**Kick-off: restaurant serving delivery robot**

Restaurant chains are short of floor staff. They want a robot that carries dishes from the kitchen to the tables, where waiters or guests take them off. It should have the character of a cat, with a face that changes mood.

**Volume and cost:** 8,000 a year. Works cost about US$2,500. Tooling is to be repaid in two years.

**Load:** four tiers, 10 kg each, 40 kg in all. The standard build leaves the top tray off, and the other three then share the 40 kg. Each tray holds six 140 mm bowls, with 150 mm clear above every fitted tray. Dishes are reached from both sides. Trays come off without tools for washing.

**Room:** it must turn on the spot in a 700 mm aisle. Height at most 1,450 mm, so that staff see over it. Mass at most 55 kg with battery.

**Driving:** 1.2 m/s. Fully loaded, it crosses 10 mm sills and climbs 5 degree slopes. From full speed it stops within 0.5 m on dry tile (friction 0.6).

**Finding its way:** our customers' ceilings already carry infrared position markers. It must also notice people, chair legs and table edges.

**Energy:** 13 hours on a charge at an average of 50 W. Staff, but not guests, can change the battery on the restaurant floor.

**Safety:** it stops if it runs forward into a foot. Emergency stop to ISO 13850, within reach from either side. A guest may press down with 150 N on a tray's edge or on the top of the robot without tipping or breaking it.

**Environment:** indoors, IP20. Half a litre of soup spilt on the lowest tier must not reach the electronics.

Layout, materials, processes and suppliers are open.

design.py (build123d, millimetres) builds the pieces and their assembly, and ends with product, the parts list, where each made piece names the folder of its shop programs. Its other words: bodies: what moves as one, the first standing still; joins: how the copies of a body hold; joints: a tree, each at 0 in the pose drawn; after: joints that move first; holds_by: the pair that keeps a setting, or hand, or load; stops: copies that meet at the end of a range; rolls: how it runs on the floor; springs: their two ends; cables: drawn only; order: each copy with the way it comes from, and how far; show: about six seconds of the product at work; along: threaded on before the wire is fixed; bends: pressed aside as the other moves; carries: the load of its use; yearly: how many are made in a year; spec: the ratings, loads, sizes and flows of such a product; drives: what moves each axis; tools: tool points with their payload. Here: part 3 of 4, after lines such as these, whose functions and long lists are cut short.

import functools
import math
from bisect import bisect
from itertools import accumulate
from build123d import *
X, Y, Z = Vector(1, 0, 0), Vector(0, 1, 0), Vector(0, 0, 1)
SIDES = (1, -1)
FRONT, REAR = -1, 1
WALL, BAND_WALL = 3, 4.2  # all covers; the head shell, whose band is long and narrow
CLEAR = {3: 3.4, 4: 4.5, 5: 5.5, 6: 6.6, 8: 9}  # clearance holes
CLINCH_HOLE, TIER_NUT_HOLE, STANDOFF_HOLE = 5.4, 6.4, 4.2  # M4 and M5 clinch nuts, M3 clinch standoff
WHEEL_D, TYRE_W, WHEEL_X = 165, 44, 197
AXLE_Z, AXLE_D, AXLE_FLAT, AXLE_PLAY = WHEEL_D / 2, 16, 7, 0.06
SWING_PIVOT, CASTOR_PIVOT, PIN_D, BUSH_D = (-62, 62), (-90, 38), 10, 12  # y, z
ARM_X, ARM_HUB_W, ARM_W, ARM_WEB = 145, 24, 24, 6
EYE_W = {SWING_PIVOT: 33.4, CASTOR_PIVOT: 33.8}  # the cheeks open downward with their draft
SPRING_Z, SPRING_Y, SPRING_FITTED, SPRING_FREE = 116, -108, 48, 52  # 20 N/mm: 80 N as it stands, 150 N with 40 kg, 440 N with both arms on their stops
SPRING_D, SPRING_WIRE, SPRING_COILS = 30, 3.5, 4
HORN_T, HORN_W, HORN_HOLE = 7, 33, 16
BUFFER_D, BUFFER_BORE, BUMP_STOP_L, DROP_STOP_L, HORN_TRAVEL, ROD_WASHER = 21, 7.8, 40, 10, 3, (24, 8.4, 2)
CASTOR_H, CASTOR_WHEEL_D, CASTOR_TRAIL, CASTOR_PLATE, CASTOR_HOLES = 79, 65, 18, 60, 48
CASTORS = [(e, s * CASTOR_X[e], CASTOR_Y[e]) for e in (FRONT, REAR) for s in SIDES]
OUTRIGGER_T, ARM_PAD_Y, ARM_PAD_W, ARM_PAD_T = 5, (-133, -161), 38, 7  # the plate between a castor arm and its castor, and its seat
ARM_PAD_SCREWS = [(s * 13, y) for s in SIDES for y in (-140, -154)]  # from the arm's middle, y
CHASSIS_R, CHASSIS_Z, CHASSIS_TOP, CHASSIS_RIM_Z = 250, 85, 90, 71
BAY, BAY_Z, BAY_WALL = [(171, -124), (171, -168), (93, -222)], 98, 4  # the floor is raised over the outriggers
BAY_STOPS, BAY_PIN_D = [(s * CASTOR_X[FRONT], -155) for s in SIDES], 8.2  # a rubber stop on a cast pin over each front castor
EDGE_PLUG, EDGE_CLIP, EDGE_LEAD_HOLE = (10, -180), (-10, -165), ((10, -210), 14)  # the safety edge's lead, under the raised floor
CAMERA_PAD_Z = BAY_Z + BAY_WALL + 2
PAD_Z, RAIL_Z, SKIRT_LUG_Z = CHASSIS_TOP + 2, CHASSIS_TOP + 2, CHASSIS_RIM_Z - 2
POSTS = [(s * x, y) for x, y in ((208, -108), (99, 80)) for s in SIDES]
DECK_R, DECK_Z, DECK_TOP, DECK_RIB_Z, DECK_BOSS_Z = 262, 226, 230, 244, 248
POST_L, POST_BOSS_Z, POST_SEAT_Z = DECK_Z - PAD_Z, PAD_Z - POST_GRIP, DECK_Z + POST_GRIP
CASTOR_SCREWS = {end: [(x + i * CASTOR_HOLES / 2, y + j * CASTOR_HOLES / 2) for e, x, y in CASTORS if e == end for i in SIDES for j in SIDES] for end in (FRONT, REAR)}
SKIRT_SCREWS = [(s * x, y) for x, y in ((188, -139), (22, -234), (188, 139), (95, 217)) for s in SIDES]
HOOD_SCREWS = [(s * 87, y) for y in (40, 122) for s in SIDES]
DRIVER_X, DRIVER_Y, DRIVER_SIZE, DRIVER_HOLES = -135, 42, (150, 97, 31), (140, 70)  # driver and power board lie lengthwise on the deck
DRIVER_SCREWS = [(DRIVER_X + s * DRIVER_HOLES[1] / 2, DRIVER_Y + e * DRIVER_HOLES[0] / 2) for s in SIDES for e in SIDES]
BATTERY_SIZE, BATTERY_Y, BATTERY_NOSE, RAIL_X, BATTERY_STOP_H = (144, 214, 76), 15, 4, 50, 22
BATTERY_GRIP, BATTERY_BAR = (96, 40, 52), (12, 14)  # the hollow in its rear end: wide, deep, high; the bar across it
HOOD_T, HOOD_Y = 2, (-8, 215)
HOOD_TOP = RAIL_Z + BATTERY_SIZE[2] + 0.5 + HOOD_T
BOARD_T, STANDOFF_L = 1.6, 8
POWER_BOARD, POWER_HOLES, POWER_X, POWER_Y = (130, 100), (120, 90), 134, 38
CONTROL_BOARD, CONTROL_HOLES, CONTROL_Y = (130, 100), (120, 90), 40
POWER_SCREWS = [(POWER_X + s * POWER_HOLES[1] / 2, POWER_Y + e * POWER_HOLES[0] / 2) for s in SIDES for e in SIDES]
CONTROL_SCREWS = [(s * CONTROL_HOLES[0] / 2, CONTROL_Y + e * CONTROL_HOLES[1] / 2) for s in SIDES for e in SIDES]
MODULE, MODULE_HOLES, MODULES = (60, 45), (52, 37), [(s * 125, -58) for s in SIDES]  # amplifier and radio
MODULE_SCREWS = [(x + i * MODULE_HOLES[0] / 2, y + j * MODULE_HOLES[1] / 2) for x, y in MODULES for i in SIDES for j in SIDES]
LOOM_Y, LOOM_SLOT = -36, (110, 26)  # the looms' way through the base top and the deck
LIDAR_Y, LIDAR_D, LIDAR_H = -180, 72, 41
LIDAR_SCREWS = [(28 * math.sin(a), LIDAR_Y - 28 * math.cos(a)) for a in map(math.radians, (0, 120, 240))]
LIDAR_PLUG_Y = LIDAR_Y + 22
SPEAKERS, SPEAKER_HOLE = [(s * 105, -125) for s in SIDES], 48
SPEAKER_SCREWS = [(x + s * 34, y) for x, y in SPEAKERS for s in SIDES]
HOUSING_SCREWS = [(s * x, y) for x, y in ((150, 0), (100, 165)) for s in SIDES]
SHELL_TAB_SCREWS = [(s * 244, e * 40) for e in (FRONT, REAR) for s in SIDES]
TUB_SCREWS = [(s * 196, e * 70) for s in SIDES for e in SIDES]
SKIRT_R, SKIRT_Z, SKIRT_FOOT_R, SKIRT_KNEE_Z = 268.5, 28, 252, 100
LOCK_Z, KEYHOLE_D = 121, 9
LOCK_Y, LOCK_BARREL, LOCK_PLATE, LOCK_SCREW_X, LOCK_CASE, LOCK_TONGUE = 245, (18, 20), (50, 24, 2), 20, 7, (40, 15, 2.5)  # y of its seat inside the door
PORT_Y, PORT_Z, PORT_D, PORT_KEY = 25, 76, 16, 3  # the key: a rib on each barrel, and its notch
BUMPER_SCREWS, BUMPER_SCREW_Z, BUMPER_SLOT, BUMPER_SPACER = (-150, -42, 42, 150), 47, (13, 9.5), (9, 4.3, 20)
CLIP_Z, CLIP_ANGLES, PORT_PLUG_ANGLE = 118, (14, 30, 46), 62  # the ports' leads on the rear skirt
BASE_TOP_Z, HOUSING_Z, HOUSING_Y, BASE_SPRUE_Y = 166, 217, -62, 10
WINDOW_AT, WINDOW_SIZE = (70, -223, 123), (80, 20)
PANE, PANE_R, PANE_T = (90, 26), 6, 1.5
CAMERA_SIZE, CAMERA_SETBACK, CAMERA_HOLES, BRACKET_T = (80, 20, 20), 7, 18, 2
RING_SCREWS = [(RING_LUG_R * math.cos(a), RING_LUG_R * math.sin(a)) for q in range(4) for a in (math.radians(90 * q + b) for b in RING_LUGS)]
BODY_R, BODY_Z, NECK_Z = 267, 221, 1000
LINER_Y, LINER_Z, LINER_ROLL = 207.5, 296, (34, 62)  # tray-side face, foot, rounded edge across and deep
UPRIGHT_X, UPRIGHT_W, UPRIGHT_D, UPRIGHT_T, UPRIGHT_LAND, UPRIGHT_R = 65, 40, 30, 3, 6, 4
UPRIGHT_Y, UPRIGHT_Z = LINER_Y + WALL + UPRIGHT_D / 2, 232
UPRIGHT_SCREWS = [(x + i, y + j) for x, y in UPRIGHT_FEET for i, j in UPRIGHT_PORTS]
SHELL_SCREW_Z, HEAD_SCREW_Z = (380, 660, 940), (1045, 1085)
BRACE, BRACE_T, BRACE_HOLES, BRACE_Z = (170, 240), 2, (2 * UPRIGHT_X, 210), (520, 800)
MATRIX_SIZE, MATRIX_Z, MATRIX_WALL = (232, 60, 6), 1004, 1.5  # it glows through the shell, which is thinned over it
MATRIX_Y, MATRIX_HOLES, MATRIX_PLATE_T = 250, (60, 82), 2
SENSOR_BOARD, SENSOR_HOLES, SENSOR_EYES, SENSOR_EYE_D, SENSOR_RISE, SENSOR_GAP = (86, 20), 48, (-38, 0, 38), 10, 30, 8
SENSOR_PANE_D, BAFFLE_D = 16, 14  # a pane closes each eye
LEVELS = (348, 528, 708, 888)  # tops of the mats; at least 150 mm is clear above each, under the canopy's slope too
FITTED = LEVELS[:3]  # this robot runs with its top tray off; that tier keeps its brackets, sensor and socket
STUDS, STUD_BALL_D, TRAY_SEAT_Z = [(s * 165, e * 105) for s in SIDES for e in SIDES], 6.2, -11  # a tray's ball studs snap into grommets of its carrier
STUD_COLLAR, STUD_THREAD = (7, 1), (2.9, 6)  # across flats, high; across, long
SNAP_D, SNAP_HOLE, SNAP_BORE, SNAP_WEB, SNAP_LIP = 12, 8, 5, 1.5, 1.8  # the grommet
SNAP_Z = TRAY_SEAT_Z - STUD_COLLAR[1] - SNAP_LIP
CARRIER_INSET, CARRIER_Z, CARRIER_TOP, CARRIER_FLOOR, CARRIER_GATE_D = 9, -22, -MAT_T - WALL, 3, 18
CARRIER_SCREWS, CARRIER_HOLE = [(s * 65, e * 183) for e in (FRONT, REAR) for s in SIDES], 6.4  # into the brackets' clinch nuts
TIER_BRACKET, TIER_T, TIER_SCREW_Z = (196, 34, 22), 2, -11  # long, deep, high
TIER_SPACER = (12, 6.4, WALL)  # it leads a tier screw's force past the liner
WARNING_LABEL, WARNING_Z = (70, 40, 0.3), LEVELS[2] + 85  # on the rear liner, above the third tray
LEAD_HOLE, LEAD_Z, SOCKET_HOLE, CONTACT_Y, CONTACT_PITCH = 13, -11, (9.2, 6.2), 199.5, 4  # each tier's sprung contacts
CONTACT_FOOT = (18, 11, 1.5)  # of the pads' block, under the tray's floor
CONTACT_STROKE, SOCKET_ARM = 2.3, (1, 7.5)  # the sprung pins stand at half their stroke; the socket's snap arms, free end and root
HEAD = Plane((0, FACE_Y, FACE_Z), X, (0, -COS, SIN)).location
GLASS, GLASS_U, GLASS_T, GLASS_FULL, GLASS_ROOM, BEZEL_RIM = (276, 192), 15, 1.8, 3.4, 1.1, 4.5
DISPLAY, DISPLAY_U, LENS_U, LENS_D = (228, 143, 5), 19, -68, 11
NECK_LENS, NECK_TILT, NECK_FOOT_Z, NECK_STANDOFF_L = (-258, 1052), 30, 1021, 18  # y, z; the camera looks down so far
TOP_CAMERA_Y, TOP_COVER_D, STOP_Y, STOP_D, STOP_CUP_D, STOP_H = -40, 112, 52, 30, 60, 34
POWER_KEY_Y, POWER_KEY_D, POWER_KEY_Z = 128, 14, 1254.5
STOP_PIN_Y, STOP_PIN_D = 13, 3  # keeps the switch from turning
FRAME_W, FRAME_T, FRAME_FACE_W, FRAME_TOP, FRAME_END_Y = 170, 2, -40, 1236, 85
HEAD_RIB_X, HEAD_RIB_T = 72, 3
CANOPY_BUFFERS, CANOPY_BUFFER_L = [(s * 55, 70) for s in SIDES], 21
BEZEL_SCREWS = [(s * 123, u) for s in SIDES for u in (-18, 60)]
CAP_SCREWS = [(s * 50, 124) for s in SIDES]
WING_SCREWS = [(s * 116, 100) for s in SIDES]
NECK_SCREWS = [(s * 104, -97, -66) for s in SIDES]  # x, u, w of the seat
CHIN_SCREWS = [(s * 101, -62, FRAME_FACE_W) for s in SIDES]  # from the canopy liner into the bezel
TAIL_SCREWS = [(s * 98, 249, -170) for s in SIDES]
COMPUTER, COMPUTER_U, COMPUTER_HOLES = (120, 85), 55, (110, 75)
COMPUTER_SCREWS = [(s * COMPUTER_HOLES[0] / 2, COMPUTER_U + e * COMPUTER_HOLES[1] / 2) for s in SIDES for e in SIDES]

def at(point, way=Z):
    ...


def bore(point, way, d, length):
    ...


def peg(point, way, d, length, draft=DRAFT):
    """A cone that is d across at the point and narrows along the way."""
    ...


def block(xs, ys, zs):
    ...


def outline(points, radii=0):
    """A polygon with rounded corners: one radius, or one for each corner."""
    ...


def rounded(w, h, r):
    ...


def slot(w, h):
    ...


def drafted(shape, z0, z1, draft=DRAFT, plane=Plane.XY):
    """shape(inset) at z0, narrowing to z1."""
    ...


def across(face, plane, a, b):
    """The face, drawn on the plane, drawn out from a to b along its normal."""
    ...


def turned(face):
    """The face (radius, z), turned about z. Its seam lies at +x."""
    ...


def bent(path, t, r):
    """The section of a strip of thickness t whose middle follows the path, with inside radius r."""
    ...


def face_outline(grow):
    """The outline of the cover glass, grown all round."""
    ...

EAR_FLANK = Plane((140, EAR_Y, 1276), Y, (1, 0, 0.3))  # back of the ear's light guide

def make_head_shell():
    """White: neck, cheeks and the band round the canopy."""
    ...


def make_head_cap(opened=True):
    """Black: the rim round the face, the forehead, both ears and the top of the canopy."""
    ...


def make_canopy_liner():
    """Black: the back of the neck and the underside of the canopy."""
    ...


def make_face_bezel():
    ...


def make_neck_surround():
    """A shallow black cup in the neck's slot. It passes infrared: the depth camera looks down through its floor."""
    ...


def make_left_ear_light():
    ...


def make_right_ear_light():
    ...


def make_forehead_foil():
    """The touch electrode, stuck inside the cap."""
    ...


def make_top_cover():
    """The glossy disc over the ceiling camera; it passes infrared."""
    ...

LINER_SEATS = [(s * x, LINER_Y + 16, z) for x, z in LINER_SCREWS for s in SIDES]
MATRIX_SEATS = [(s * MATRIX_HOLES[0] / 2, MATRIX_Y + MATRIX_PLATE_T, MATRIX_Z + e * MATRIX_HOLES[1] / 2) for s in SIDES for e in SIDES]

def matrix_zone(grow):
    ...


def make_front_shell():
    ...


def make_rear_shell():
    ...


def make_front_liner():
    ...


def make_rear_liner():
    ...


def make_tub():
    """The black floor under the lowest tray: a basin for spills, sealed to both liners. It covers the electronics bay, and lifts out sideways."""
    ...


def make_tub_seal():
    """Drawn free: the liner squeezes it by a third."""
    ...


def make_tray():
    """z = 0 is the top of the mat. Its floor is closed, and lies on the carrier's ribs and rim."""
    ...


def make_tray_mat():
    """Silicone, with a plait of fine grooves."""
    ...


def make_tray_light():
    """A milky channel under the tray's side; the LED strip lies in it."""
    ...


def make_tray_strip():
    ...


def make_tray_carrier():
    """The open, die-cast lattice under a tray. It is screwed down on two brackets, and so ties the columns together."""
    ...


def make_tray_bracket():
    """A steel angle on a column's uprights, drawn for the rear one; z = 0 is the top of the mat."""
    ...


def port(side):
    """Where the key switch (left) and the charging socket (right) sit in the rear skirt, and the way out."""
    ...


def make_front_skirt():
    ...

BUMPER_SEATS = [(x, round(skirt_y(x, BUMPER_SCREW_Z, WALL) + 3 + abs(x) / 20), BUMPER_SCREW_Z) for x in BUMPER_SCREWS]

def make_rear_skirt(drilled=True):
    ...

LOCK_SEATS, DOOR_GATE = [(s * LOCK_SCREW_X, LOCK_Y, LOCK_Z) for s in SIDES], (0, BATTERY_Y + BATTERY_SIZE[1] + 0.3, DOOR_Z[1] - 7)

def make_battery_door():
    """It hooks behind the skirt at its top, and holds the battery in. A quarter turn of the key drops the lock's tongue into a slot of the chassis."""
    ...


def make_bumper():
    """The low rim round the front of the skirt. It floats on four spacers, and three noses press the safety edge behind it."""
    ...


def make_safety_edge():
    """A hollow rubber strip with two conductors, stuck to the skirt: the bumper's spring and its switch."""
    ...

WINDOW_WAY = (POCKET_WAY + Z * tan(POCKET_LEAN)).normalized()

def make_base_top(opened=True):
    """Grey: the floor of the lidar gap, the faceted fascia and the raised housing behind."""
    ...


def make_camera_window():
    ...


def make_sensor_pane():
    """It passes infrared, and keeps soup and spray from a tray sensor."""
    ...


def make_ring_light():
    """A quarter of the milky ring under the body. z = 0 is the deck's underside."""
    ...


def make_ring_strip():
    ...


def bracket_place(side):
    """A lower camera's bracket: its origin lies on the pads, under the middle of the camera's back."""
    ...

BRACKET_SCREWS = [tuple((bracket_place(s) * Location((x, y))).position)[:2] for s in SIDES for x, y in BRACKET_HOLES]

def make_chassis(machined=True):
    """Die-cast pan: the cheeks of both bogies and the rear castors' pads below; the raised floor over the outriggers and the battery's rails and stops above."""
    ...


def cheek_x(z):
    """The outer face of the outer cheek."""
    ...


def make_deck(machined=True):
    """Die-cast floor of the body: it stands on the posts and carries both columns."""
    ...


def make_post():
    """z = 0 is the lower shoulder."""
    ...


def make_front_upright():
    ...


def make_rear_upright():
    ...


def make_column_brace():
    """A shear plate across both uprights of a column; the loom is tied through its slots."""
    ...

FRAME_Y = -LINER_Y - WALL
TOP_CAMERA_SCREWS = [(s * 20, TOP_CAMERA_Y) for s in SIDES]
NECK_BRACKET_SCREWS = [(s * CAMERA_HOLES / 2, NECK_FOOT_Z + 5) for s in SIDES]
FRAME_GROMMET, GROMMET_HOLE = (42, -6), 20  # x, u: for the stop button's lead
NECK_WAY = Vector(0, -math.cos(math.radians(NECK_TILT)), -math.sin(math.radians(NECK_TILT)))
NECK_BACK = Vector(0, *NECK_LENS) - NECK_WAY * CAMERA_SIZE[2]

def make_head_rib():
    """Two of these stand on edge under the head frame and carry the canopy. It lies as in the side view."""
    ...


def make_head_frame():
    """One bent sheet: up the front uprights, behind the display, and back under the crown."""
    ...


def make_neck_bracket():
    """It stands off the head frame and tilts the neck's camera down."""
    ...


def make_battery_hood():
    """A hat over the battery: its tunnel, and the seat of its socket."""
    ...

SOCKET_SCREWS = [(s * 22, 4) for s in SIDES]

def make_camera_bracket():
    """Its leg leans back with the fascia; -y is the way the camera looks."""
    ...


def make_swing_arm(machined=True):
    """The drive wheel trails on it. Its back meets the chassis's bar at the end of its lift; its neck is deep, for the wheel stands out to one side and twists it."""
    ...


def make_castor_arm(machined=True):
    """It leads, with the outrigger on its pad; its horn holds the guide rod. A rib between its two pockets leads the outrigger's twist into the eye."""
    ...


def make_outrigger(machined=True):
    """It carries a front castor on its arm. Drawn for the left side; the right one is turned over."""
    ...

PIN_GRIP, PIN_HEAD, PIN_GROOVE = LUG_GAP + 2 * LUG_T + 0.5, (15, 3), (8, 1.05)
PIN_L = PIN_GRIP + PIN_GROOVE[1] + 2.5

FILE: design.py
def make_pivot_pin():
    """z = 0 is the face under the head."""
    r, g, head = PIN_D / 2 - 0.02, PIN_GROOVE[0] / 2, PIN_HEAD[0] / 2
    with BuildPart() as pin:
        with BuildSketch(Plane.XZ):
            Polygon((0, -PIN_L), (r - 0.8, -PIN_L), (r, 0.8 - PIN_L), (r, -PIN_GRIP - PIN_GROOVE[1]), (g, -PIN_GRIP - PIN_GROOVE[1]), (g, -PIN_GRIP), (r, -PIN_GRIP), (r, 0), (head, 0), (head, PIN_HEAD[1]), (0, PIN_HEAD[1]), align=None)
        revolve(axis=Axis.Z)
    return pin.part


def tube(outer, inner, length, z=0):
    with BuildPart() as part:
        with BuildSketch(Plane.XY.offset(z)):
            Circle(outer / 2)
            Circle(inner / 2, mode=Mode.SUBTRACT)
        extrude(amount=length)
    return part.part


SLEEVE_D, SLEEVE_WALL, SLEEVE_L = 30, 1.5, BASE_TOP_Z - WALL - CHASSIS_TOP


def make_post_sleeve():
    """Round each front post; the base top rests on it."""
    return tube(SLEEVE_D, SLEEVE_D - 2 * SLEEVE_WALL, SLEEVE_L)


def make_spring():
    return tube(SPRING_D, SPRING_D - 2 * SPRING_WIRE, SPRING_FITTED)


def make_bump_stop():
    return tube(BUFFER_D, BUFFER_BORE, BUMP_STOP_L)


def make_drop_stop():
    """One on each guide rod, wholly backed by its wide washer, and one over each front castor: together they hold a wheel that hangs."""
    return tube(BUFFER_D, BUFFER_BORE, DROP_STOP_L)


def make_sensor_baffle():
    """Black, from a tray sensor's board up to its middle eye: the receiver sees nothing of the LEDs beside it."""
    return tube(BAFFLE_D, SENSOR_EYE_D, SENSOR_GAP)


def make_canopy_buffer():
    """It leads a hand's weight on the cap into the head frame."""
    return tube(BUFFER_D, BUFFER_BORE, CANOPY_BUFFER_L)


# ---------------------------------------------------------------- boards

def bare_board(size, holes, d=3.2):
    with BuildPart() as board:
        with BuildSketch():
            RectangleRounded(*size, 2)
            with Locations(*holes):
                Circle(d / 2, mode=Mode.SUBTRACT)
        extrude(amount=BOARD_T)
    return board.part


def corners(pitch):
    return [(i * pitch[0] / 2, j * pitch[1] / 2) for i in SIDES for j in SIDES]


def make_power_board():
    return bare_board(POWER_BOARD, corners(POWER_HOLES), 4.3)


def make_control_board():
    return bare_board(CONTROL_BOARD, corners(CONTROL_HOLES))


def make_tray_sensor():
    return bare_board(SENSOR_BOARD, [(s * SENSOR_HOLES / 2, 0) for s in SIDES])


# ---------------------------------------------------------------- hub motor; z is the axle, outward from the wheel's middle

MOTOR_SHOULDER = ARM_X + ARM_HUB_W / 2 - WHEEL_X
MOTOR_THREAD = (MOTOR_SHOULDER - ARM_HUB_W + 0.5, MOTOR_SHOULDER - ARM_HUB_W - 18)
STATOR_D, STACK, SLOTS, POLES, ROTOR_D, HUB_W = 112, 24, 27, 30, 130, 46
BEARING = (17, 35, 10)  # 6003-2RS
BEARING_Z = (-21, 11)


def revolved(points):
    with BuildPart() as part:
        with BuildSketch(Plane.XZ):
            Polygon(*points, align=None)
        revolve(axis=Axis.Z)
    return part.part


def make_motor_stator():
    """The fixed, hollow axle with its flat, the spider and the slotted stack."""
    (t0, t1), r = MOTOR_THREAD, BEARING[0] / 2
    with BuildPart() as stator:
        add(revolved([(3.5, t1), (6, t1), (6, t0), (AXLE_D / 2 - 1, t0), (AXLE_D / 2 - 0.01, t0 + 1), (AXLE_D / 2 - 0.01, MOTOR_SHOULDER), (11, MOTOR_SHOULDER), (11, -25), (r, -25), (r, -11), (11, -11), (11, -2),
                      (34, -2), (34, 2), (11, 2), (11, 11), (r, 11), (r, 21), (0, 21), (0, 0), (3.5, 0)]))
        add(block((AXLE_FLAT, 9), (-8, 8), (t0, MOTOR_SHOULDER)), mode=Mode.SUBTRACT)
        with BuildSketch():
            Circle(STATOR_D / 2)
            Circle(33, mode=Mode.SUBTRACT)
            with PolarLocations(0, SLOTS):
                Polygon((39, -1.8), (53.5, -3.6), (54.5, -1), (57, -1), (57, 1), (54.5, 1), (53.5, 3.6), (39, 1.8), align=None, mode=Mode.SUBTRACT)
        extrude(amount=STACK / 2, both=True)
    return stator.part


def make_motor_winding():
    """The coils' heads on one side of the stack."""
    with BuildPart() as winding:
        with BuildSketch(Plane.XY.offset(STACK / 2)):
            Circle(40)
            Circle(37, mode=Mode.SUBTRACT)
            with PolarLocations(46, SLOTS, start_angle=180 / SLOTS):
                Rectangle(14, 8)
        extrude(amount=5)
    return winding.part


def make_motor_encoder():
    return tube(60, 24, 3, -5)


def make_motor_rotor():
    """The drum with its magnets and the outer bearing's seat."""
    r, h, b = ROTOR_D / 2, HUB_W / 2, BEARING[1] / 2
    with BuildPart() as rotor:
        add(revolved([(0, h + 1), (22, h + 1), (26, h), (r, h - 1), (r, 4 - h), (r - 5.5, 4 - h), (r - 5.5, h - 4), (22, h - 4), (22, 11), (b, 11), (b, 21), (15, 21), (15, 22), (0, 22)]))
        with BuildSketch():
            with PolarLocations(STATOR_D / 2 + 2.3, POLES):
                Rectangle(3.4, 10.5)
        extrude(amount=STACK / 2, both=True)
    return rotor.part


def make_motor_cover():
    """The inner side of the hub, with the other bearing's seat and the lip round the axle."""
    r, h, b = ROTOR_D / 2, HUB_W / 2, BEARING[1] / 2
    return revolved([(8.7, -h - 1), (22, -h - 1), (26, -h), (r, 1 - h), (r, 4 - h), (22, 4 - h), (22, -11), (b, -11), (b, -21), (15, -21), (15, -22), (8.7, -22)])


def make_tyre():
    r, h = WHEEL_D / 2, TYRE_W / 2
    with BuildPart() as tyre:
        add(turned(outline([(ROTOR_D / 2, -h), (r, -h), (r, h), (ROTOR_D / 2, h)], [0, 9, 9, 0])))
        with PolarLocations(r, 30, start_angle=3):
            with Locations((0, 0, h - 5), (0, 0, 5 - h)):
                Box(6, 2.5, 14, mode=Mode.SUBTRACT)
    return tyre.part


def make_bearing_inner():
    return tube(22.8, BEARING[0], BEARING[2])


def make_bearing_outer():
    return tube(BEARING[1], 23, BEARING[2])


# ---------------------------------------------------------------- castor; its plate's top is z = 0 and it trails toward -x

CASTOR_AXLE = (-CASTOR_TRAIL, 0, CASTOR_WHEEL_D / 2 - CASTOR_H)


def make_castor_plate():
    with BuildPart() as plate:
        with BuildSketch():
            RectangleRounded(CASTOR_PLATE, CASTOR_PLATE, 5)
            with GridLocations(CASTOR_HOLES, CASTOR_HOLES, 2, 2):
                Circle(3.1, mode=Mode.SUBTRACT)
        extrude(amount=-2)
        add(revolved([(0, -2), (14.4, -2), (18.4, -5.6), (4, -5.6), (4, -12.2), (5.8, -12.2), (3.6, -14), (0, -14)]))  # upper race and king pin
    return plate.part

def make_castor_fork():
    x, _, z = CASTOR_AXLE
    with BuildPart() as fork:
        add(across(bent([(-13.5, z - 15), (-13.5, -11), (13.5, -11), (13.5, z - 15)], 2, 3), Plane.YZ, -40, 40))
        add(across(outline([(20, -10), (-20, -10), (x - 9, z - 8), (x + 4, z - 8), (20, -18)], [0, 0, 6, 6, 0]), Plane.XZ, -20, 20), mode=Mode.INTERSECT)
        add(revolved([(0, -10), (20, -10), (18.4, -5.7), (0, -5.7)]))  # lower race
        add(bore((0, 0, 0), -Z, 8.2, 13), mode=Mode.SUBTRACT)
        add([bore((x, -17, z), Y, 6, 34), *(bore((x, s * 14.5, z), Y * s, 10, 3.5) for s in SIDES)])
    return fork.part


def make_castor_wheel():
    r = CASTOR_WHEEL_D / 2
    with BuildPart() as wheel:
        side = [(3.1, 12.3), (7.4, 12.3), (7.4, 4), (r - 8.5, 4), (r - 8.5, 10), (r, 10)]
        add(turned(outline([*side, *((x, -z) for x, z in side[::-1])], [0] * 5 + [3.2, 3.2] + [0] * 5)).moved(at(CASTOR_AXLE, Y)))
    return wheel.part



def case(w, d, z0, z1, r=2, y=0):
    return across(rounded(w, d, r), Plane((0, y, 0)), z0, z1)


def unit(bodies, holes=()):
    with BuildPart() as part:
        add(bodies)
        if holes:
            add(holes, mode=Mode.SUBTRACT)
    return part.part


def tapped(places, d, z0, z1):
    return [{"male": False, "d": d, "pitch": {3: 0.5, 4: 0.7}[d], "from": [x, y, z0], "to": [x, y, z1]} for x, y in places]


BLADES = range(-20, 21, 8)


def make_battery():
    """Its nose is chamfered, with funnelled slots for the socket's blades; the fingers hook behind a bar in its rear end."""
    w, l, h = BATTERY_SIZE
    section = Plane((0, 0, h / 2), -X, Y)
    nose = drafted(lambda i: rounded(w - 2 * i, h - 2 * i, 5 - i), 2 * BATTERY_NOSE, 0, math.degrees(math.atan(0.5)), section)
    slots = [across(outline([(x - 2.6, 0), (x + 2.6, 0), (x + 1.4, 2), (x + 1.4, 11), (x - 1.4, 11), (x - 1.4, 2)]), Plane.XY, h - 23, h - 8) for x in BLADES]
    (wide, deep, high), (thick, tall) = BATTERY_GRIP, BATTERY_BAR
    bar = across(Location((l - thick / 2, (h + high - tall) / 2 - 8)) * rounded(thick, tall, 4), Plane.YZ, -w / 2, w / 2)
    return unit([nose, across(rounded(w, h, 5), section, 2 * BATTERY_NOSE, l)], [*slots, across(rounded(wide, high, 6), section, l - deep, l + 1).cut(bar)])


def make_battery_socket():
    """Its blades are pointed. The pack stops on the chassis before it reaches the socket's face."""
    blade = lambda x: across(outline([(x - 0.75, 9), (x + 0.75, 9), (x + 0.75, 17.5), (x + 0.2, 20), (x - 0.2, 20), (x - 0.75, 17.5)]), Plane.XY, -21.5, -10.5)
    return unit([case(56, 18, -30, 0), *map(blade, BLADES)], [bore((x, 0, 0), -Z, 3, 7) for x, y in SOCKET_SCREWS])


def make_motor_driver():
    """Fins on top, and its sockets beside them along +y."""
    w, d, h = DRIVER_SIZE
    return unit([case(w, d, 0, 3), case(w - 26, d, 3, h)], [*(bore((x, y, 0), Z, CLEAR[4], 3) for x, y in corners(DRIVER_HOLES)), *(block((x - 1.5, x + 1.5), (-d, 10), (h - 6, h)) for x in range(-54, 55, 9))])


def make_lidar():
    r = LIDAR_D / 2
    return unit([revolved([(0, 0), (r, 0), (r, -16), (r - 5, -18), (r - 6, 3 - LIDAR_H), (r - 9, -LIDAR_H), (0, -LIDAR_H)]), case(12, 6, 0, 5, 1, LIDAR_PLUG_Y - LIDAR_Y)], [bore((x, y - LIDAR_Y, 0), -Z, 3, 8) for x, y in LIDAR_SCREWS])


def make_speaker():
    return unit([revolved([(0, 3), (10, 3), (23, -3), (23, -4), (28, -4), (28, 2), (19, 14), (19, 28), (0, 28)]), case(76, 10, 0, 2, 4.9) - bore((0, 0, 0), Z, 50, 2)], [bore((s * 34, 0, 0), Z, CLEAR[3], 2) for s in SIDES])


def make_depth_camera():
    w, h, d = CAMERA_SIZE
    return unit([across(slot(w, h), Plane.XY, 0, d)], [*(bore((x, 0, d), -Z, 9, 1) for x in (-26, 0, 26)), *(bore((s * CAMERA_HOLES / 2, 0, 0), Z, 3, 7) for s in SIDES)])


def make_ceiling_camera():
    return unit([case(50, 30, 0, 10), bore((0, 0, 10), Z, 22, 14)], [bore((x, 0, 0), Z, 3, 7) for x, y in TOP_CAMERA_SCREWS])


def make_face_camera():
    return unit([case(24, 12, -1.6, 0, 1), bore((0, 0, 0), Z, LENS_D, GLASS_T + 2.5)], [bore((0, 0, GLASS_T + 2.5), -Z, 5, 0.6)])


def make_cover_glass():
    return unit([across(face_outline(0), Plane.XY, -GLASS_T, 0)], [bore((0, LENS_U, 0), -Z, LENS_D + 0.2, GLASS_T)])


def make_display():
    return unit([case(*DISPLAY[:2], -GLASS_T - DISPLAY[2], -GLASS_T, 0.5, DISPLAY_U)])


def make_computer():
    """Board, heat sink with its fan, and a row of sockets along each long edge."""
    w, d = COMPUTER
    parts = [case(w, d, 0, BOARD_T), case(50, 44, BOARD_T, 17), *(case(90, 8, BOARD_T, 9, 0.5, s * (d / 2 - 4)) for s in SIDES)]
    return unit(parts, [tube(38, 14, 7, 10), *(bore((x, y, 0), Z, 3.2, BOARD_T) for x, y in corners(COMPUTER_HOLES))])


def make_module():
    """A small board with its chip under a sink or shield, and a row of sockets along each long edge."""
    w, d = MODULE
    parts = [case(w, d, 0, BOARD_T), case(26, 20, BOARD_T, 12, 0.5), *(case(38, 6, BOARD_T, 8, 0.5, s * (d / 2 - 4)) for s in SIDES)]
    return unit(parts, [bore((x, y, 0), Z, 3.2, BOARD_T) for x, y in corners(MODULE_HOLES)])


def make_tray_socket():
    """It snaps into the bracket on two barbed arms that reach back from its tip, and its sprung pins wipe onto the tray's pads. z = 0 is the bracket's face; x is level."""
    (long, wide), reach = SOCKET_HOLE, LINER_Y - TIER_T - CONTACT_Y
    body = [across(slot(long + 1.4, wide + 1.4), Plane.XY, 1.6 - reach, 0), across(slot(long - 0.2, wide - 0.2), Plane.XY, 0, 9)]
    barbs = [across(outline([(s * (wide / 2 - 0.3), TIER_T + 0.1), (s * (wide / 2 + 0.45), TIER_T + 0.1), (s * (wide / 2 - 0.3), 6)]), Plane.YZ, -1.2, 1.2) for s in SIDES]
    pins = [peg((s * CONTACT_PITCH / 2, 0, 1.6 - reach), -Z, 2.4, 1.6, 25) for s in SIDES]
    slits = [block((-5, 5), (s * 1.6, s * y), (0, z)) for y, z in zip((wide, 2.3), SOCKET_ARM) for s in SIDES]
    return unit([*body, *barbs, *pins], slits)


def make_tray_contact():
    """Two upright pads over a ramp, on a foot that is stuck under the tray's floor."""
    (wide, deep, thick), top, y = CONTACT_FOOT, CARRIER_TOP, CONTACT_Y
    section = outline([(y, top), (y - deep, top), (y - deep, top - thick), (y - 2.8, top - thick), (y - 2.8, LEAD_Z - 7), (y - CONTACT_STROKE, LEAD_Z - 7), (y, LEAD_Z - 2.5)])
    return unit([across(section, Plane.YZ, -wide / 2, wide / 2)])


def make_tray_stud():
    """z = 0 is the end of the tray's boss; its ball comes out under the grommet."""
    (flats, high), (d, long), r, neck = STUD_COLLAR, STUD_THREAD, STUD_BALL_D / 2, SNAP_BORE / 2
    under = -high - 2 * SNAP_LIP - SNAP_WEB
    with BuildPart() as stud:
        add(revolved([(0, long), (0.3, long), (d / 2, long - 1.2), (d / 2, -high), (neck, -high), (neck, under), (r, under - 0.8), (r, under - 1.8), (r / 2, under - 4.5), (0, under - 4.5)]))
        with BuildSketch():
            RegularPolygon(flats / 2, 6, major_radius=False)
        extrude(amount=-high)
    return stud.part


def make_tray_grommet():
    """z = 0 is the top of the carrier's web."""
    return unit([tube(SNAP_D, SNAP_BORE, SNAP_LIP), tube(SNAP_HOLE, SNAP_BORE, SNAP_WEB, -SNAP_WEB), tube(SNAP_D, SNAP_BORE, SNAP_LIP, -SNAP_WEB - SNAP_LIP)])


def make_warning_label():
    """z = 0 is its sticky back."""
    w, h, t = WARNING_LABEL
    return unit([case(w, h, 0, t)])


def make_lock_body():
    """z = 0 is the seat of its plate; the barrel points to the keyhole, along -z."""
    (d, long), (w, h, t) = LOCK_BARREL, LOCK_PLATE
    case = revolved([(5.6, -long), (d / 2 - 0.8, -long), (d / 2, 0.8 - long), (d / 2, 0), (h / 2 - 1, 0), (h / 2 - 1, LOCK_CASE - 0.1), (5.6, LOCK_CASE - 0.1)])
    return unit([case, across(slot(w, h), Plane.XY, 0, t)], [bore((0, 0, 0), Z, 11.2, t), *(bore((s * LOCK_SCREW_X, 0, 0), Z, CLEAR[3], t) for s in SIDES)])


def make_lock_tongue():
    """With its nut and the plug that the key turns. Locked, it points along -y."""
    (long, wide, t), face = LOCK_TONGUE, 0.2 - LOCK_BARREL[1]
    blade = outline([(-wide / 2, -long), (wide / 2, -long), (wide / 2, wide / 2), (-wide / 2, wide / 2)], [3, 3, 7, 7])
    return unit([bore((0, 0, face), Z, 11, LOCK_CASE - face), across(blade, Plane.XY, LOCK_CASE, LOCK_CASE + t), across(slot(10.5, 10), Plane.XY, LOCK_CASE + t, LOCK_CASE + t + 4)],
                [block((-1, 1), (-3.5, 3.5), (face, face + 12))])


def make_led_matrix():
    """Bent to the shell; its grid of cells, one a lamp, lies against the thinned wall."""
    face, (w, h) = BODY_R - MATRIX_WALL - 0.15, MATRIX_HOLES
    back, plate = face - MATRIX_SIZE[2], Plane((0, MATRIX_Y, MATRIX_Z), -X, Y)
    screen = matrix_zone(0) & tube(2 * face, 2 * back, 1200)
    saddle = across(rounded(w + 12, MATRIX_SIZE[1] - 10, 2), plate, 0, 12) & bore((0, 0, 0), Z, 2 * back + 2, 1200)
    return unit([screen, saddle, across(rounded(w + 12, h + 10, 4), plate, 0, MATRIX_PLATE_T)], [bore(seat, -Y, CLEAR[3], MATRIX_PLATE_T) for seat in MATRIX_SEATS])


def make_ear_module():
    return unit([case(10, 3.5, -1.6, 0, 0.5)])


STOP_TRAVEL = 4


def make_stop_body():
    """Its shroud is a dish in the crown, with room for the fingers that twist the button free."""
    r = STOP_CUP_D / 2
    shroud = revolved([(0, -17), (7, -17), (7, -9), (8, -9), (8, 0), (15.5, 0), (15.5, 8), (r, 11), (r, 22.5), (r - 1.5, 22.5), (r - 2, 13), (16, 11), (5.1, 11), (5.1, 3), (0, 3)])
    return unit([shroud, bore((0, STOP_PIN_Y, 0), -Z, STOP_PIN_D, FRAME_T - 0.2)])


def make_stop_button():
    """Pressed home, it still stands above the crown."""
    r, under = STOP_D / 2, STOP_H - 13
    head = revolved([(0, 3 + STOP_TRAVEL), (5, 3 + STOP_TRAVEL), (5, 11 + STOP_TRAVEL), (10, 11 + STOP_TRAVEL), (10, under), (r, under), (r, STOP_H - 1.5), (r - 2, STOP_H - 0.5), (0, STOP_H)])
    return unit([head], [bore(Vector(r + 1, 0, under), Z, 3.6, 13).rotate(Axis.Z, a) for a in range(15, 360, 30)])


def make_power_key():
    """z = 0 is its face, which the finger only touches."""
    r = POWER_KEY_D / 2
    return revolved([(0, -8), (r - 0.5, -8), (r, -7.5), (r, -0.5), (r - 0.5, 0), (r - 2, 0), (r - 2.4, -0.4), (0, -0.4)])


def port_key():
    return bore((0, PORT_D / 2, 0), -Z, PORT_KEY - 0.3, WALL - 0.2)


def make_key_switch():
    return unit([revolved([(0, 1.5), (10, 1.5), (11.5, 0), (8, 0), (8, -12), (7, -12), (7, -20), (0, -20)]), port_key()], [block((-0.8, 0.8), (-3.5, 3.5), (-8, 2))])


def make_charging_socket():
    return unit([revolved([(0, -9), (6, -9), (6, 1.5), (10, 1.5), (11.5, 0), (8, 0), (8, -12), (7, -12), (7, -18), (0, -18)]), port_key(), *(bore((x, y, -9), Z, 1.5, 7) for x, y in corners((5, 5)))])


def make_lead_clip():
    """z = 0 is its sticky back; the lead runs along x."""
    return unit([case(12, 12, 0, 1.2, 1.5), bore((-3, 0, 4.4), X, 7.4, 6)], [bore((-3, 0, 4.4), X, 4.6, 6), block((-3, 3), (-1.2, 1.2), (5, 9))])


def make_line_plug():
    """Both halves, latched; z = 0 is the sticky back of their holder."""
    return unit([case(14, 14, 0, 1.2, 1.5), case(26, 11, 1.2, 8, 1)])


def make_bush():
    a, b = (PIN_D + 0.04) / 2, (BUSH_D + 0.04) / 2
    return revolved([(a, -9), (b - 0.4, -9), (b, -8.2), (b, 0), (9, 0), (9, 1), (a + 0.4, 1), (a, 0.6)])


def make_grommet():
    """z = 0 is the sheet's outer face."""
    return unit([tube(25, 15, 2), tube(GROMMET_HOLE, 15, FRAME_T, -FRAME_T), tube(25, 15, 2, -FRAME_T - 2)])


def make_edge_guard():
    """A rubber channel round the deck's slot."""
    ring = lambda grow, z0, z1: across(slot(LOOM_SLOT[0] + 2 * grow, LOOM_SLOT[1] + 2 * grow), Plane((0, LOOM_Y, 0)), z0, z1)
    return unit([ring(2.5, DECK_Z - 1.5, DECK_Z), ring(-0.2, DECK_Z, DECK_TOP), ring(2.5, DECK_TOP, DECK_TOP + 1.5)], [ring(-1.7, DECK_Z - 2, DECK_TOP + 2)])


def make_e_clip():
    return unit([tube(16, PIN_GROOVE[0], 1)], [block((-3.4, 3.4), (0, 9), (0, 1))])


def nut(d, flats, high, collar=0):
    """collar: the nylon insert of a lock nut."""
    with BuildPart() as part:
        with BuildSketch():
            RegularPolygon(flats / 2, 6, major_radius=False)
            Circle(d / 2, mode=Mode.SUBTRACT)
        extrude(amount=high)
        if collar:
            add(revolved([(d / 2, high), (0.47 * flats, high), (0.4 * flats, high + collar), (d / 2, high + collar)]))
    return part.part


HEADS = {"ISO4762": {5: (8.5, 5, 4), 8: (13, 8, 6)}, "ISO7380": {5: (9.5, 2.75, 3), 6: (10.5, 3.3, 4)}, "ISO7045": {3: (5.6, 2.4, 0), 4: (8, 3.1, 0)},
         "TAPPING": {2.9: (5.5, 2.4, 0), 4.2: (8, 3.5, 0)}, "ISO4026": {6: (6, 0, 3)}}  # head across, high, key
FLANGES, FLANGE_T = {"Shell screw": (10.5, 16), "Bumper screw": (15, 32)}, 1  # across, and the screw's length


def make_flanged_screw(name):
    """A tapping screw with a wide flange under its head."""
    return unit([screw(FASTENERS[name][0]), tube(FLANGES[name][0], 4, FLANGE_T)])


@functools.cache
def screw(name):
    kind, size = name.split()
    d, length = map(float, size.lstrip("M").split("x"))
    across_head, high, key = HEADS[kind][d]
    r, h = d / 2, across_head / 2
    tip = [(0, -length), (0.1 * d, -length), (r, 0.8 * d - length)] if kind == "TAPPING" else [(0, -length), (0.8 * r, -length), (r, 0.1 * d - length)]
    head = {"ISO4762": [(h, 0), (h, 0.9 * high), (0.9 * h, high)], "ISO7380": [(h, 0), (h, 0.15 * high), (0.8 * h, 0.6 * high), (0.45 * h, high)], "ISO4026": []}.get(kind, [(h, 0), (h, 0.5 * high), (0.62 * h, high)])
    with BuildPart() as part:
        add(revolved([*tip, (r, 0), *head, (0, high)]))
        with BuildSketch(Plane.XY.offset(high)):
            if key:
                RegularPolygon(key / 2, 6, major_radius=False)
            else:
                Rectangle(d, 0.22 * d)
                Rectangle(0.22 * d, d)
        extrude(amount=-0.6 * (high or d), mode=Mode.SUBTRACT)
    return part.part


# ---------------------------------------------------------------- where things go

def upright_on(places, z, way=Z):
    return [at((x, y, z), way) for x, y in places]


def in_head(places, w, way=Z):
    return [HEAD * at((x, u, w), way) for x, u in places]


def facing(point, way):
    """A place whose z is the way and whose x stays level."""
    return Plane(tuple(point), Z.cross(Vector(way)), way).location


def on_skirt(side, angle):
    """A place inside the rear skirt, so many degrees behind its seam."""
    out = Vector(side * math.cos(math.radians(angle)), math.sin(math.radians(angle)))
    return facing(out * (SKIRT_R - WALL - 0.1) + Z * CLIP_Z, -out)


HERE = Location()
MOTORS = [Plane((s * WHEEL_X, 0, AXLE_Z), -Z, X * s).location for s in SIDES]
CASTOR_PLACES = {end: [Location((x, y, CASTOR_H), -90) for e, x, y in CASTORS if e == end] for end in (FRONT, REAR)}
OUTRIGGERS = [Location((0, 0, CASTOR_H)), Plane((0, 0, CASTOR_H + OUTRIGGER_T), -X, -Z).location]
PINS = [(s, *pivot) for s in SIDES for pivot in EYE_W]  # side, y, z
TRAYS = [Location((0, 0, z)) for z in FITTED]
BRACES = [facing((0, e * (UPRIGHT_Y + UPRIGHT_D / 2), z), Y * e) for e in (FRONT, REAR) for z in BRACE_Z]
BRACKETS = [Location((0, 0, z), turn) for z in LEVELS for turn in (180, 0)]
TRAY_SIDES = [Location((0, 0, z), turn) for z in FITTED for turn in (0, 180)]
WINDOWS = [facing((s * WINDOW_AT[0], *WINDOW_AT[1:]), (s * WINDOW_WAY.X, WINDOW_WAY.Y, WINDOW_WAY.Z)) for s in SIDES]
LOW_CAMERAS = [place * Location((0, 0, -CAMERA_SETBACK - CAMERA_SIZE[2])) for place in WINDOWS]
NECK_CAMERA = facing(NECK_BACK, NECK_WAY)
SENSORS = [facing((0, -LINER_Y - WALL - SENSOR_GAP - BOARD_T, z + SENSOR_RISE), Y) for z in LEVELS]
SENSOR_PANES = [at((x, PANE_T - LINER_Y - WALL, z + SENSOR_RISE), -Y) for z in LEVELS for x in SENSOR_EYES]
PORTS = [facing(p - n * 0.08, n) for p, n in map(port, SIDES)]
CLIPS = [[on_skirt(s, a) for a in CLIP_ANGLES] for s in SIDES]
PORT_PLUGS = [on_skirt(s, PORT_PLUG_ANGLE) for s in SIDES]
BAY_PLUG, BAY_CLIP = (Plane((x, y, BAY_Z), Y, -Z).location for x, y in (EDGE_PLUG, EDGE_CLIP))
LOCK = facing((0, LOCK_Y, LOCK_Z), -Y)
EAR_LED = EAR_FLANK.origin + EAR_FLANK.x_dir * 5 + EAR_FLANK.y_dir * 3.5
EAR_LEDS = [facing((s * EAR_LED.X, EAR_LED.Y, EAR_LED.Z), (s * EAR_FLANK.z_dir.X, 0, EAR_FLANK.z_dir.Z)) for s in SIDES]
POWER, DRIVER = Location((POWER_X, POWER_Y, DECK_BOSS_Z), 90), Location((DRIVER_X, DRIVER_Y, DECK_BOSS_Z), -90)
CONTROL_Z, COMPUTER_W = DECK_TOP + 8, FRAME_FACE_W - FRAME_T + STANDOFF_L
DROP_STOP_Y, HUB_X = SPRING_Y + SPRING_FITTED + HORN_T + HORN_TRAVEL, ARM_X - ARM_HUB_W / 2
STOP = Location((0, STOP_Y, FRAME_TOP))


def on_rod(y, way=Y):
    return [at((s * ARM_X, y, SPRING_Z), way) for s in SIDES]


FASTENERS = {  # name: what is bought, where. Machine screws have a patch of thread lock
    "Front castor screw": ("ISO7380 M6x8", upright_on(CASTOR_SCREWS[FRONT], CASTOR_H - 2, -Z)),
    "Rear castor screw": ("ISO7380 M6x12", upright_on(CASTOR_SCREWS[REAR], CASTOR_H - 2, -Z)),
    "Outrigger screw": ("ISO7380 M5x12", upright_on([(s * ARM_X + x, y) for s in SIDES for x, y in ARM_PAD_SCREWS], CASTOR_H + OUTRIGGER_T)),
    "Axle set screw": ("ISO4026 M6x8", [at((s * ARM_X, 0, AXLE_Z - AXLE_FLAT - 8), -Z) for s in SIDES]),
    "Guide rod": ("ISO4762 M8x90", on_rod(DROP_STOP_Y + DROP_STOP_L + ROD_WASHER[2])),
    "Driver screw": ("ISO7045 M4x10", upright_on(DRIVER_SCREWS, DECK_BOSS_Z + 3)),
    "Power board screw": ("ISO7045 M4x8", upright_on(POWER_SCREWS, DECK_BOSS_Z + BOARD_T)),
    "Bracket screw": ("ISO7045 M4x8", upright_on(BRACKET_SCREWS, CAMERA_PAD_Z + BRACKET_T)),
    "Camera screw": ("ISO7045 M3x6", [place * at((s * CAMERA_HOLES / 2, 0, -BRACKET_T), -Z) for place in (*LOW_CAMERAS, NECK_CAMERA) for s in SIDES]),
    "Hood screw": ("ISO7045 M4x10", upright_on(HOOD_SCREWS, RAIL_Z + HOOD_T)),
    "Socket screw": ("ISO7045 M3x6", upright_on(SOCKET_SCREWS, HOOD_TOP)),
    "Board screw": ("ISO7045 M3x6", [*upright_on(CONTROL_SCREWS, CONTROL_Z + BOARD_T), *in_head(COMPUTER_SCREWS, COMPUTER_W + BOARD_T)]),
    "Module screw": ("ISO7045 M3x6", upright_on(MODULE_SCREWS, CONTROL_Z + BOARD_T)),
    "Post screw": ("ISO4762 M8x20", [*upright_on(POSTS, POST_BOSS_Z, -Z), *upright_on(POSTS, POST_SEAT_Z)]),
    "Bumper screw": (f"TAPPING 4.2x{FLANGES['Bumper screw'][1]}", [at(seat, Y) for seat in BUMPER_SEATS]),
    "Skirt screw": ("ISO7045 M4x10", upright_on(SKIRT_SCREWS, SKIRT_LUG_Z - WALL, -Z)),
    "Lock screw": ("TAPPING 2.9x13", [at((x, y - LOCK_PLATE[2], z), -Y) for x, y, z in LOCK_SEATS]),
    "Upright screw": ("ISO4762 M5x20", upright_on(UPRIGHT_SCREWS, DECK_Z, -Z)),
    "Brace screw": ("ISO7380 M5x10", [place * Location((x, y, BRACE_T)) for place in BRACES for x, y in corners(BRACE_HOLES)]),
    "Ring screw": ("ISO7045 M3x8", upright_on(RING_SCREWS, DECK_Z - 2.2, -Z)),
    "Lidar screw": ("ISO7045 M3x10", upright_on(LIDAR_SCREWS, DECK_TOP)),
    "Speaker screw": ("ISO7045 M3x8", upright_on(SPEAKER_SCREWS, DECK_TOP + 6)),
    "Housing screw": ("TAPPING 4.2x13", upright_on(HOUSING_SCREWS, DECK_TOP)),
    "Matrix screw": ("TAPPING 2.9x9.5", [at((x, MATRIX_Y, z), -Y) for x, y, z in MATRIX_SEATS]),
    "Shell screw": (f"TAPPING 4.2x{FLANGES['Shell screw'][1]}", [at((s * UPRIGHT_X, e * (UPRIGHT_Y + UPRIGHT_D / 2 - UPRIGHT_LAND), z), Y * -e) for e in (FRONT, REAR) for s in SIDES for z in SHELL_SCREW_Z]),
    "Shell tab screw": ("ISO7045 M4x10", upright_on(SHELL_TAB_SCREWS, DECK_BOSS_Z + WALL)),
    "Tub screw": ("ISO7045 M4x10", upright_on(TUB_SCREWS, DECK_BOSS_Z + 2.5)),
    "Sensor screw": ("TAPPING 2.9x9.5", [place * at((s * SENSOR_HOLES / 2, 0, 0), -Z) for place in SENSORS for s in SIDES]),
    "Liner screw": ("TAPPING 4.2x16", [at((x, y - 2.5, z), -Y) for x, y, z in LINER_SEATS]),
    "Tier screw": ("ISO7380 M5x12", [place * at((s * UPRIGHT_X, LINER_Y - TIER_T, TIER_SCREW_Z), -Y) for place in BRACKETS for s in SIDES]),
    "Carrier screw": ("ISO7380 M5x8", [place for z in FITTED for place in upright_on(CARRIER_SCREWS, z + CARRIER_Z + CARRIER_FLOOR)]),
    "Frame screw": ("ISO7380 M5x10", [at((s * UPRIGHT_X, FRAME_Y + FRAME_T, z), Y) for s in SIDES for z in HEAD_SCREW_Z]),
    "Neck bracket screw": ("ISO7045 M3x6", [at((x, FRAME_Y + FRAME_T - NECK_STANDOFF_L - BRACKET_T, z), -Y) for x, z in NECK_BRACKET_SCREWS]),
    "Ceiling camera screw": ("ISO7045 M3x6", upright_on(TOP_CAMERA_SCREWS, FRAME_TOP - FRAME_T, -Z)),
    "Cap screw": ("TAPPING 4.2x13", in_head(CAP_SCREWS, FRAME_FACE_W - FRAME_T, -Z)),
    "Bezel screw": ("TAPPING 4.2x13", in_head(BEZEL_SCREWS, FRAME_FACE_W - FRAME_T, -Z)),
    "Canopy screw": ("TAPPING 4.2x13", [HEAD * at((x, u, w - 2.5), -Z) for x, u, w in NECK_SCREWS + CHIN_SCREWS + TAIL_SCREWS]),
    "Wing screw": ("ISO7045 M4x8", in_head(WING_SCREWS, FRAME_FACE_W - FRAME_T - 2.5, -Z)),
}


def spread(shape, places):
    return [shape.moved(place) for place in places]


def screws(name):
    return spread(make_flanged_screw(name) if name in FLANGES else screw(FASTENERS[name][0]), FASTENERS[name][1])


if __name__ == "__main__":
    assembly = Compound(children=[
        HERE * make_chassis(),  # Chassis-1
        *spread(make_castor_plate(), CASTOR_PLACES[FRONT]),  # Front castor plate
        *spread(make_castor_plate(), CASTOR_PLACES[REAR]),  # Rear castor plate
        *spread(make_castor_fork(), CASTOR_PLACES[FRONT]),  # Front castor fork
        *spread(make_castor_fork(), CASTOR_PLACES[REAR]),  # Rear castor fork
        *spread(make_castor_wheel(), CASTOR_PLACES[FRONT]),  # Front castor wheel
        *spread(make_castor_wheel(), CASTOR_PLACES[REAR]),  # Rear castor wheel
        *spread(make_outrigger(), OUTRIGGERS),  # Outrigger
        *spread(make_swing_arm(), [Plane((s * ARM_X, *SWING_PIVOT), Y, X).location for s in SIDES]),  # Swing arm
        *spread(make_castor_arm(), [Plane((s * ARM_X, *CASTOR_PIVOT), -Y, -X).location for s in SIDES]),  # Castor arm
        *spread(make_bush(), [at((s * ARM_X + e * EYE_W[y, z] / 2, y, z), X * e) for s, y, z in PINS for e in SIDES]),  # Pivot bush
        *spread(make_pivot_pin(), [at((s * (cheek_x(z) + 0.1), y, z), X * s) for s, y, z in PINS]),  # Pivot pin
        *spread(make_e_clip(), [facing((s * (cheek_x(z) - PIN_GRIP - 0.92), y, z), X * s) for s, y, z in PINS]),  # Pivot clip
        *spread(make_spring(), on_rod(SPRING_Y)),  # Spring
        *spread(make_bump_stop(), on_rod(SPRING_Y)),  # Bump stop
        *spread(make_drop_stop(), [*on_rod(DROP_STOP_Y), *upright_on(BAY_STOPS, BAY_Z, -Z)]),  # Drop stop
        *spread(tube(*ROD_WASHER), on_rod(DROP_STOP_Y + DROP_STOP_L)),  # Rod washer
        *spread(nut(8, 13, 6.8, 2.4), on_rod(SPRING_Y - HORN_T, -Y)),  # Rod nut
        *spread(make_motor_stator(), MOTORS),  # Motor stator
        *spread(make_motor_winding(), [place * turn for place in MOTORS for turn in (HERE, Rotation(180, 0, 0))]),  # Motor winding
        *spread(make_motor_encoder(), MOTORS),  # Motor encoder
        *spread(make_bearing_inner(), [place * Location((0, 0, z)) for place in MOTORS for z in BEARING_Z]),  # Hub bearing inner ring
        *spread(make_bearing_outer(), [place * Location((0, 0, z)) for place in MOTORS for z in BEARING_Z]),  # Hub bearing outer ring
        *spread(make_motor_rotor(), MOTORS),  # Motor rotor
        *spread(make_motor_cover(), MOTORS),  # Motor cover
        *spread(make_tyre(), MOTORS),  # Tyre
        *spread(tube(24, 13, 2.5), [at((s * HUB_X, 0, AXLE_Z), X * -s) for s in SIDES]),  # Axle washer
        *spread(nut(12, 18, 10.8, 3.6), [at((s * (HUB_X - 2.5), 0, AXLE_Z), X * -s) for s in SIDES]),  # Axle nut
        DRIVER * make_motor_driver(),  # Motor driver-1
        *spread(make_camera_bracket(), [bracket_place(s) for s in SIDES]),  # Camera bracket
        *spread(make_depth_camera(), [*LOW_CAMERAS, NECK_CAMERA]),  # Depth camera
        HERE * make_battery_hood(),  # Battery hood-1

        Location((0, SOCKET_SCREWS[0][1], HOOD_TOP - HOOD_T)) * make_battery_socket(),  # Battery socket-1
        Location((0, BATTERY_Y, RAIL_Z)) * make_battery(),  # Battery-1
        *spread(tube(STANDOFF_HOLE, 3, STANDOFF_L), in_head(COMPUTER_SCREWS, FRAME_FACE_W - FRAME_T)),  # Standoff
        POWER * make_power_board(),  # Power board-1
        *spread(make_post(), upright_on(POSTS, PAD_Z)),  # Post
        *spread(make_post_sleeve(), upright_on([(x, y) for x, y in POSTS if y < 0], CHASSIS_TOP)),  # Post sleeve
        HERE * make_front_skirt(),  # Front skirt-1
        HERE * make_safety_edge(),  # Safety edge-1
        HERE * make_bumper(),  # Bumper-1
        *spread(tube(*BUMPER_SPACER), [at(seat, -Y) for seat in BUMPER_SEATS]),  # Bumper spacer
        HERE * make_rear_skirt(),  # Rear skirt-1
        PORTS[0] * make_key_switch(),  # Key switch-1
        PORTS[1] * make_charging_socket(),  # Charging socket-1
        *spread(nut(16, 19, 3), [*(place * at((0, 0, -WALL - 0.25), -Z) for place in PORTS), STOP * at((0, 0, -FRAME_T), -Z)]),  # Panel nut
        *spread(make_lead_clip(), [*CLIPS[0], *CLIPS[1], BAY_CLIP]),  # Lead clip
        *spread(make_line_plug(), [*PORT_PLUGS, BAY_PLUG]),  # Line plug
        HERE * make_battery_door(),  # Battery door-1
        LOCK * make_lock_body(),  # Lock body-1
        LOCK * make_lock_tongue(),  # Lock tongue-1
        HERE * make_base_top(),  # Base top-1
        *spread(make_camera_window(), [place * Location((0, 0, -WALL - PANE_T)) for place in WINDOWS]),  # Camera window
        HERE * make_deck(),  # Deck-1
        HERE * make_edge_guard(),  # Edge guard-1
        *spread(make_ring_light(), [Location((0, 0, DECK_Z), 90 * q) for q in range(4)]),  # Ring light
        Location((0, 0, DECK_Z)) * make_ring_strip(),  # Ring LED strip-1
        Location((0, LIDAR_Y, DECK_Z)) * make_lidar(),  # Lidar-1
        *spread(make_speaker(), upright_on(SPEAKERS, DECK_TOP + 4)),  # Speaker
        Location((0, CONTROL_Y, CONTROL_Z)) * make_control_board(),  # Control board-1
        Location((*MODULES[0], CONTROL_Z)) * make_module(),  # Amplifier-1
        Location((*MODULES[1], CONTROL_Z)) * make_module(),  # Radio module-1
        *spread(make_front_upright(), [Location((s * UPRIGHT_X, -UPRIGHT_Y, UPRIGHT_Z), 180) for s in SIDES]),  # Front upright
        *spread(make_rear_upright(), [Location((s * UPRIGHT_X, UPRIGHT_Y, UPRIGHT_Z)) for s in SIDES]),  # Rear upright
        *spread(make_column_brace(), BRACES),  # Column brace
        HERE * make_front_shell(),  # Front shell-1
        HERE * make_rear_shell(),  # Rear shell-1
        HERE * make_led_matrix(),  # LED matrix-1
        HERE * make_tub(),  # Tub-1
        *spread(make_tub_seal(), [HERE, Rotation(0, 0, 180)]),  # Tub seal
        HERE * make_front_liner(),  # Front liner-1
        HERE * make_rear_liner(),  # Rear liner-1
        facing((0, LINER_Y, WARNING_Z), -Y) * make_warning_label(),  # Warning label-1
        *spread(make_tray_socket(), [Plane((0, LINER_Y - TIER_T, z + LEAD_Z), X, Y).location for z in LEVELS]),  # Tray socket
        *spread(make_tray_sensor(), SENSORS),  # Tray sensor
        *spread(make_sensor_baffle(), [place * Location((0, 0, BOARD_T)) for place in SENSORS]),  # Sensor baffle
        *spread(make_sensor_pane(), SENSOR_PANES),  # Sensor pane
        *spread(tube(*TIER_SPACER), [place * at((s * UPRIGHT_X, LINER_Y, TIER_SCREW_Z), Y) for place in BRACKETS for s in SIDES]),  # Tier spacer
        *spread(make_tray_bracket(), BRACKETS),  # Tray bracket
        *spread(make_tray_carrier(), TRAYS),  # Tray carrier
        *spread(unit([tube(8.7, 5, 2), tube(TIER_NUT_HOLE, 5, 0.9, -0.9)]), [place for z in LEVELS for place in upright_on(CARRIER_SCREWS, z + CARRIER_Z - TIER_T, -Z)]),  # Tier nut
        *spread(make_tray_grommet(), [place for z in FITTED for place in upright_on(STUDS, z + SNAP_Z)]),  # Tray grommet
        *spread(make_tray_stud(), [place for z in FITTED for place in upright_on(STUDS, z + TRAY_SEAT_Z)]),  # Tray stud
        *spread(make_tray_contact(), TRAYS),  # Tray contact
        *spread(unit([tube(7.9, 4, 2), tube(CLINCH_HOLE, 4, 0.9, -0.9)]), in_head(WING_SCREWS, FRAME_FACE_W)),  # Clinch nut
        *spread(make_tray(), TRAYS),  # Tray
        *spread(make_tray_mat(), TRAYS),  # Tray mat
        *spread(make_tray_light(), TRAY_SIDES),  # Tray light
        *spread(make_tray_strip(), TRAY_SIDES),  # Tray LED strip
        HERE * make_head_frame(),  # Head frame-1
        *spread(make_head_rib(), [Plane((x, 0, 0), Y, X).location for x in (HEAD_RIB_X, -HEAD_RIB_X - HEAD_RIB_T)]),  # Head rib
        in_head([FRAME_GROMMET], FRAME_FACE_W)[0] * make_grommet(),  # Grommet-1
        *spread(make_canopy_buffer(), upright_on(CANOPY_BUFFERS, FRAME_TOP)),  # Canopy buffer
        *spread(tube(STANDOFF_HOLE, 3, NECK_STANDOFF_L), [at((x, FRAME_Y + FRAME_T, z), -Y) for x, z in NECK_BRACKET_SCREWS]),  # Camera standoff
        HERE * make_neck_bracket(),  # Neck bracket-1
        HEAD * Location((0, COMPUTER_U, COMPUTER_W)) * make_computer(),  # Computer-1
        Location((0, TOP_CAMERA_Y, FRAME_TOP)) * make_ceiling_camera(),  # Ceiling camera-1
        STOP * make_stop_body(),  # Stop switch-1
        STOP * make_stop_button(),  # Stop button-1
        HEAD * make_head_shell(),  # Head shell-1
        HERE * make_neck_surround(),  # Neck surround-1
        HEAD * make_head_cap(),  # Head cap-1
        HERE * make_left_ear_light(),  # Left ear light-1
        HERE * make_right_ear_light(),  # Right ear light-1
        *spread(make_ear_module(), EAR_LEDS),  # Ear module
        HEAD * make_forehead_foil(),  # Forehead foil-1
        HERE * make_top_cover(),  # Top cover-1
        Location((0, POWER_KEY_Y, POWER_KEY_Z)) * make_power_key(),  # Power key-1
        HEAD * make_face_bezel(),  # Face bezel-1
        HEAD * make_cover_glass(),  # Cover glass-1
        HEAD * make_display(),  # Display-1
        HEAD * Location((0, LENS_U, -GLASS_T - 2.5)) * make_face_camera(),  # Face camera-1
        HEAD * make_canopy_liner(),  # Canopy liner-1
        *screws("Front castor screw"),  # Front castor screw
        *screws("Rear castor screw"),  # Rear castor screw
        *screws("Outrigger screw"),  # Outrigger screw
        *screws("Axle set screw"),  # Axle set screw
        *screws("Guide rod"),  # Guide rod
        *screws("Driver screw"),  # Driver screw
        *screws("Power board screw"),  # Power board screw
        *screws("Bracket screw"),  # Bracket screw
        *screws("Camera screw"),  # Camera screw
        *screws("Hood screw"),  # Hood screw
        *screws("Socket screw"),  # Socket screw
        *screws("Board screw"),  # Board screw
        *screws("Module screw"),  # Module screw
        *screws("Post screw"),  # Post screw
        *screws("Bumper screw"),  # Bumper screw
        *screws("Skirt screw"),  # Skirt screw
        *screws("Lock screw"),  # Lock screw
        *screws("Upright screw"),  # Upright screw
        *screws("Brace screw"),  # Brace screw
        *screws("Ring screw"),  # Ring screw
        *screws("Lidar screw"),  # Lidar screw
        *screws("Speaker screw"),  # Speaker screw
        *screws("Housing screw"),  # Housing screw
        *screws("Matrix screw"),  # Matrix screw
        *screws("Shell screw"),  # Shell screw
        *screws("Shell tab screw"),  # Shell tab screw
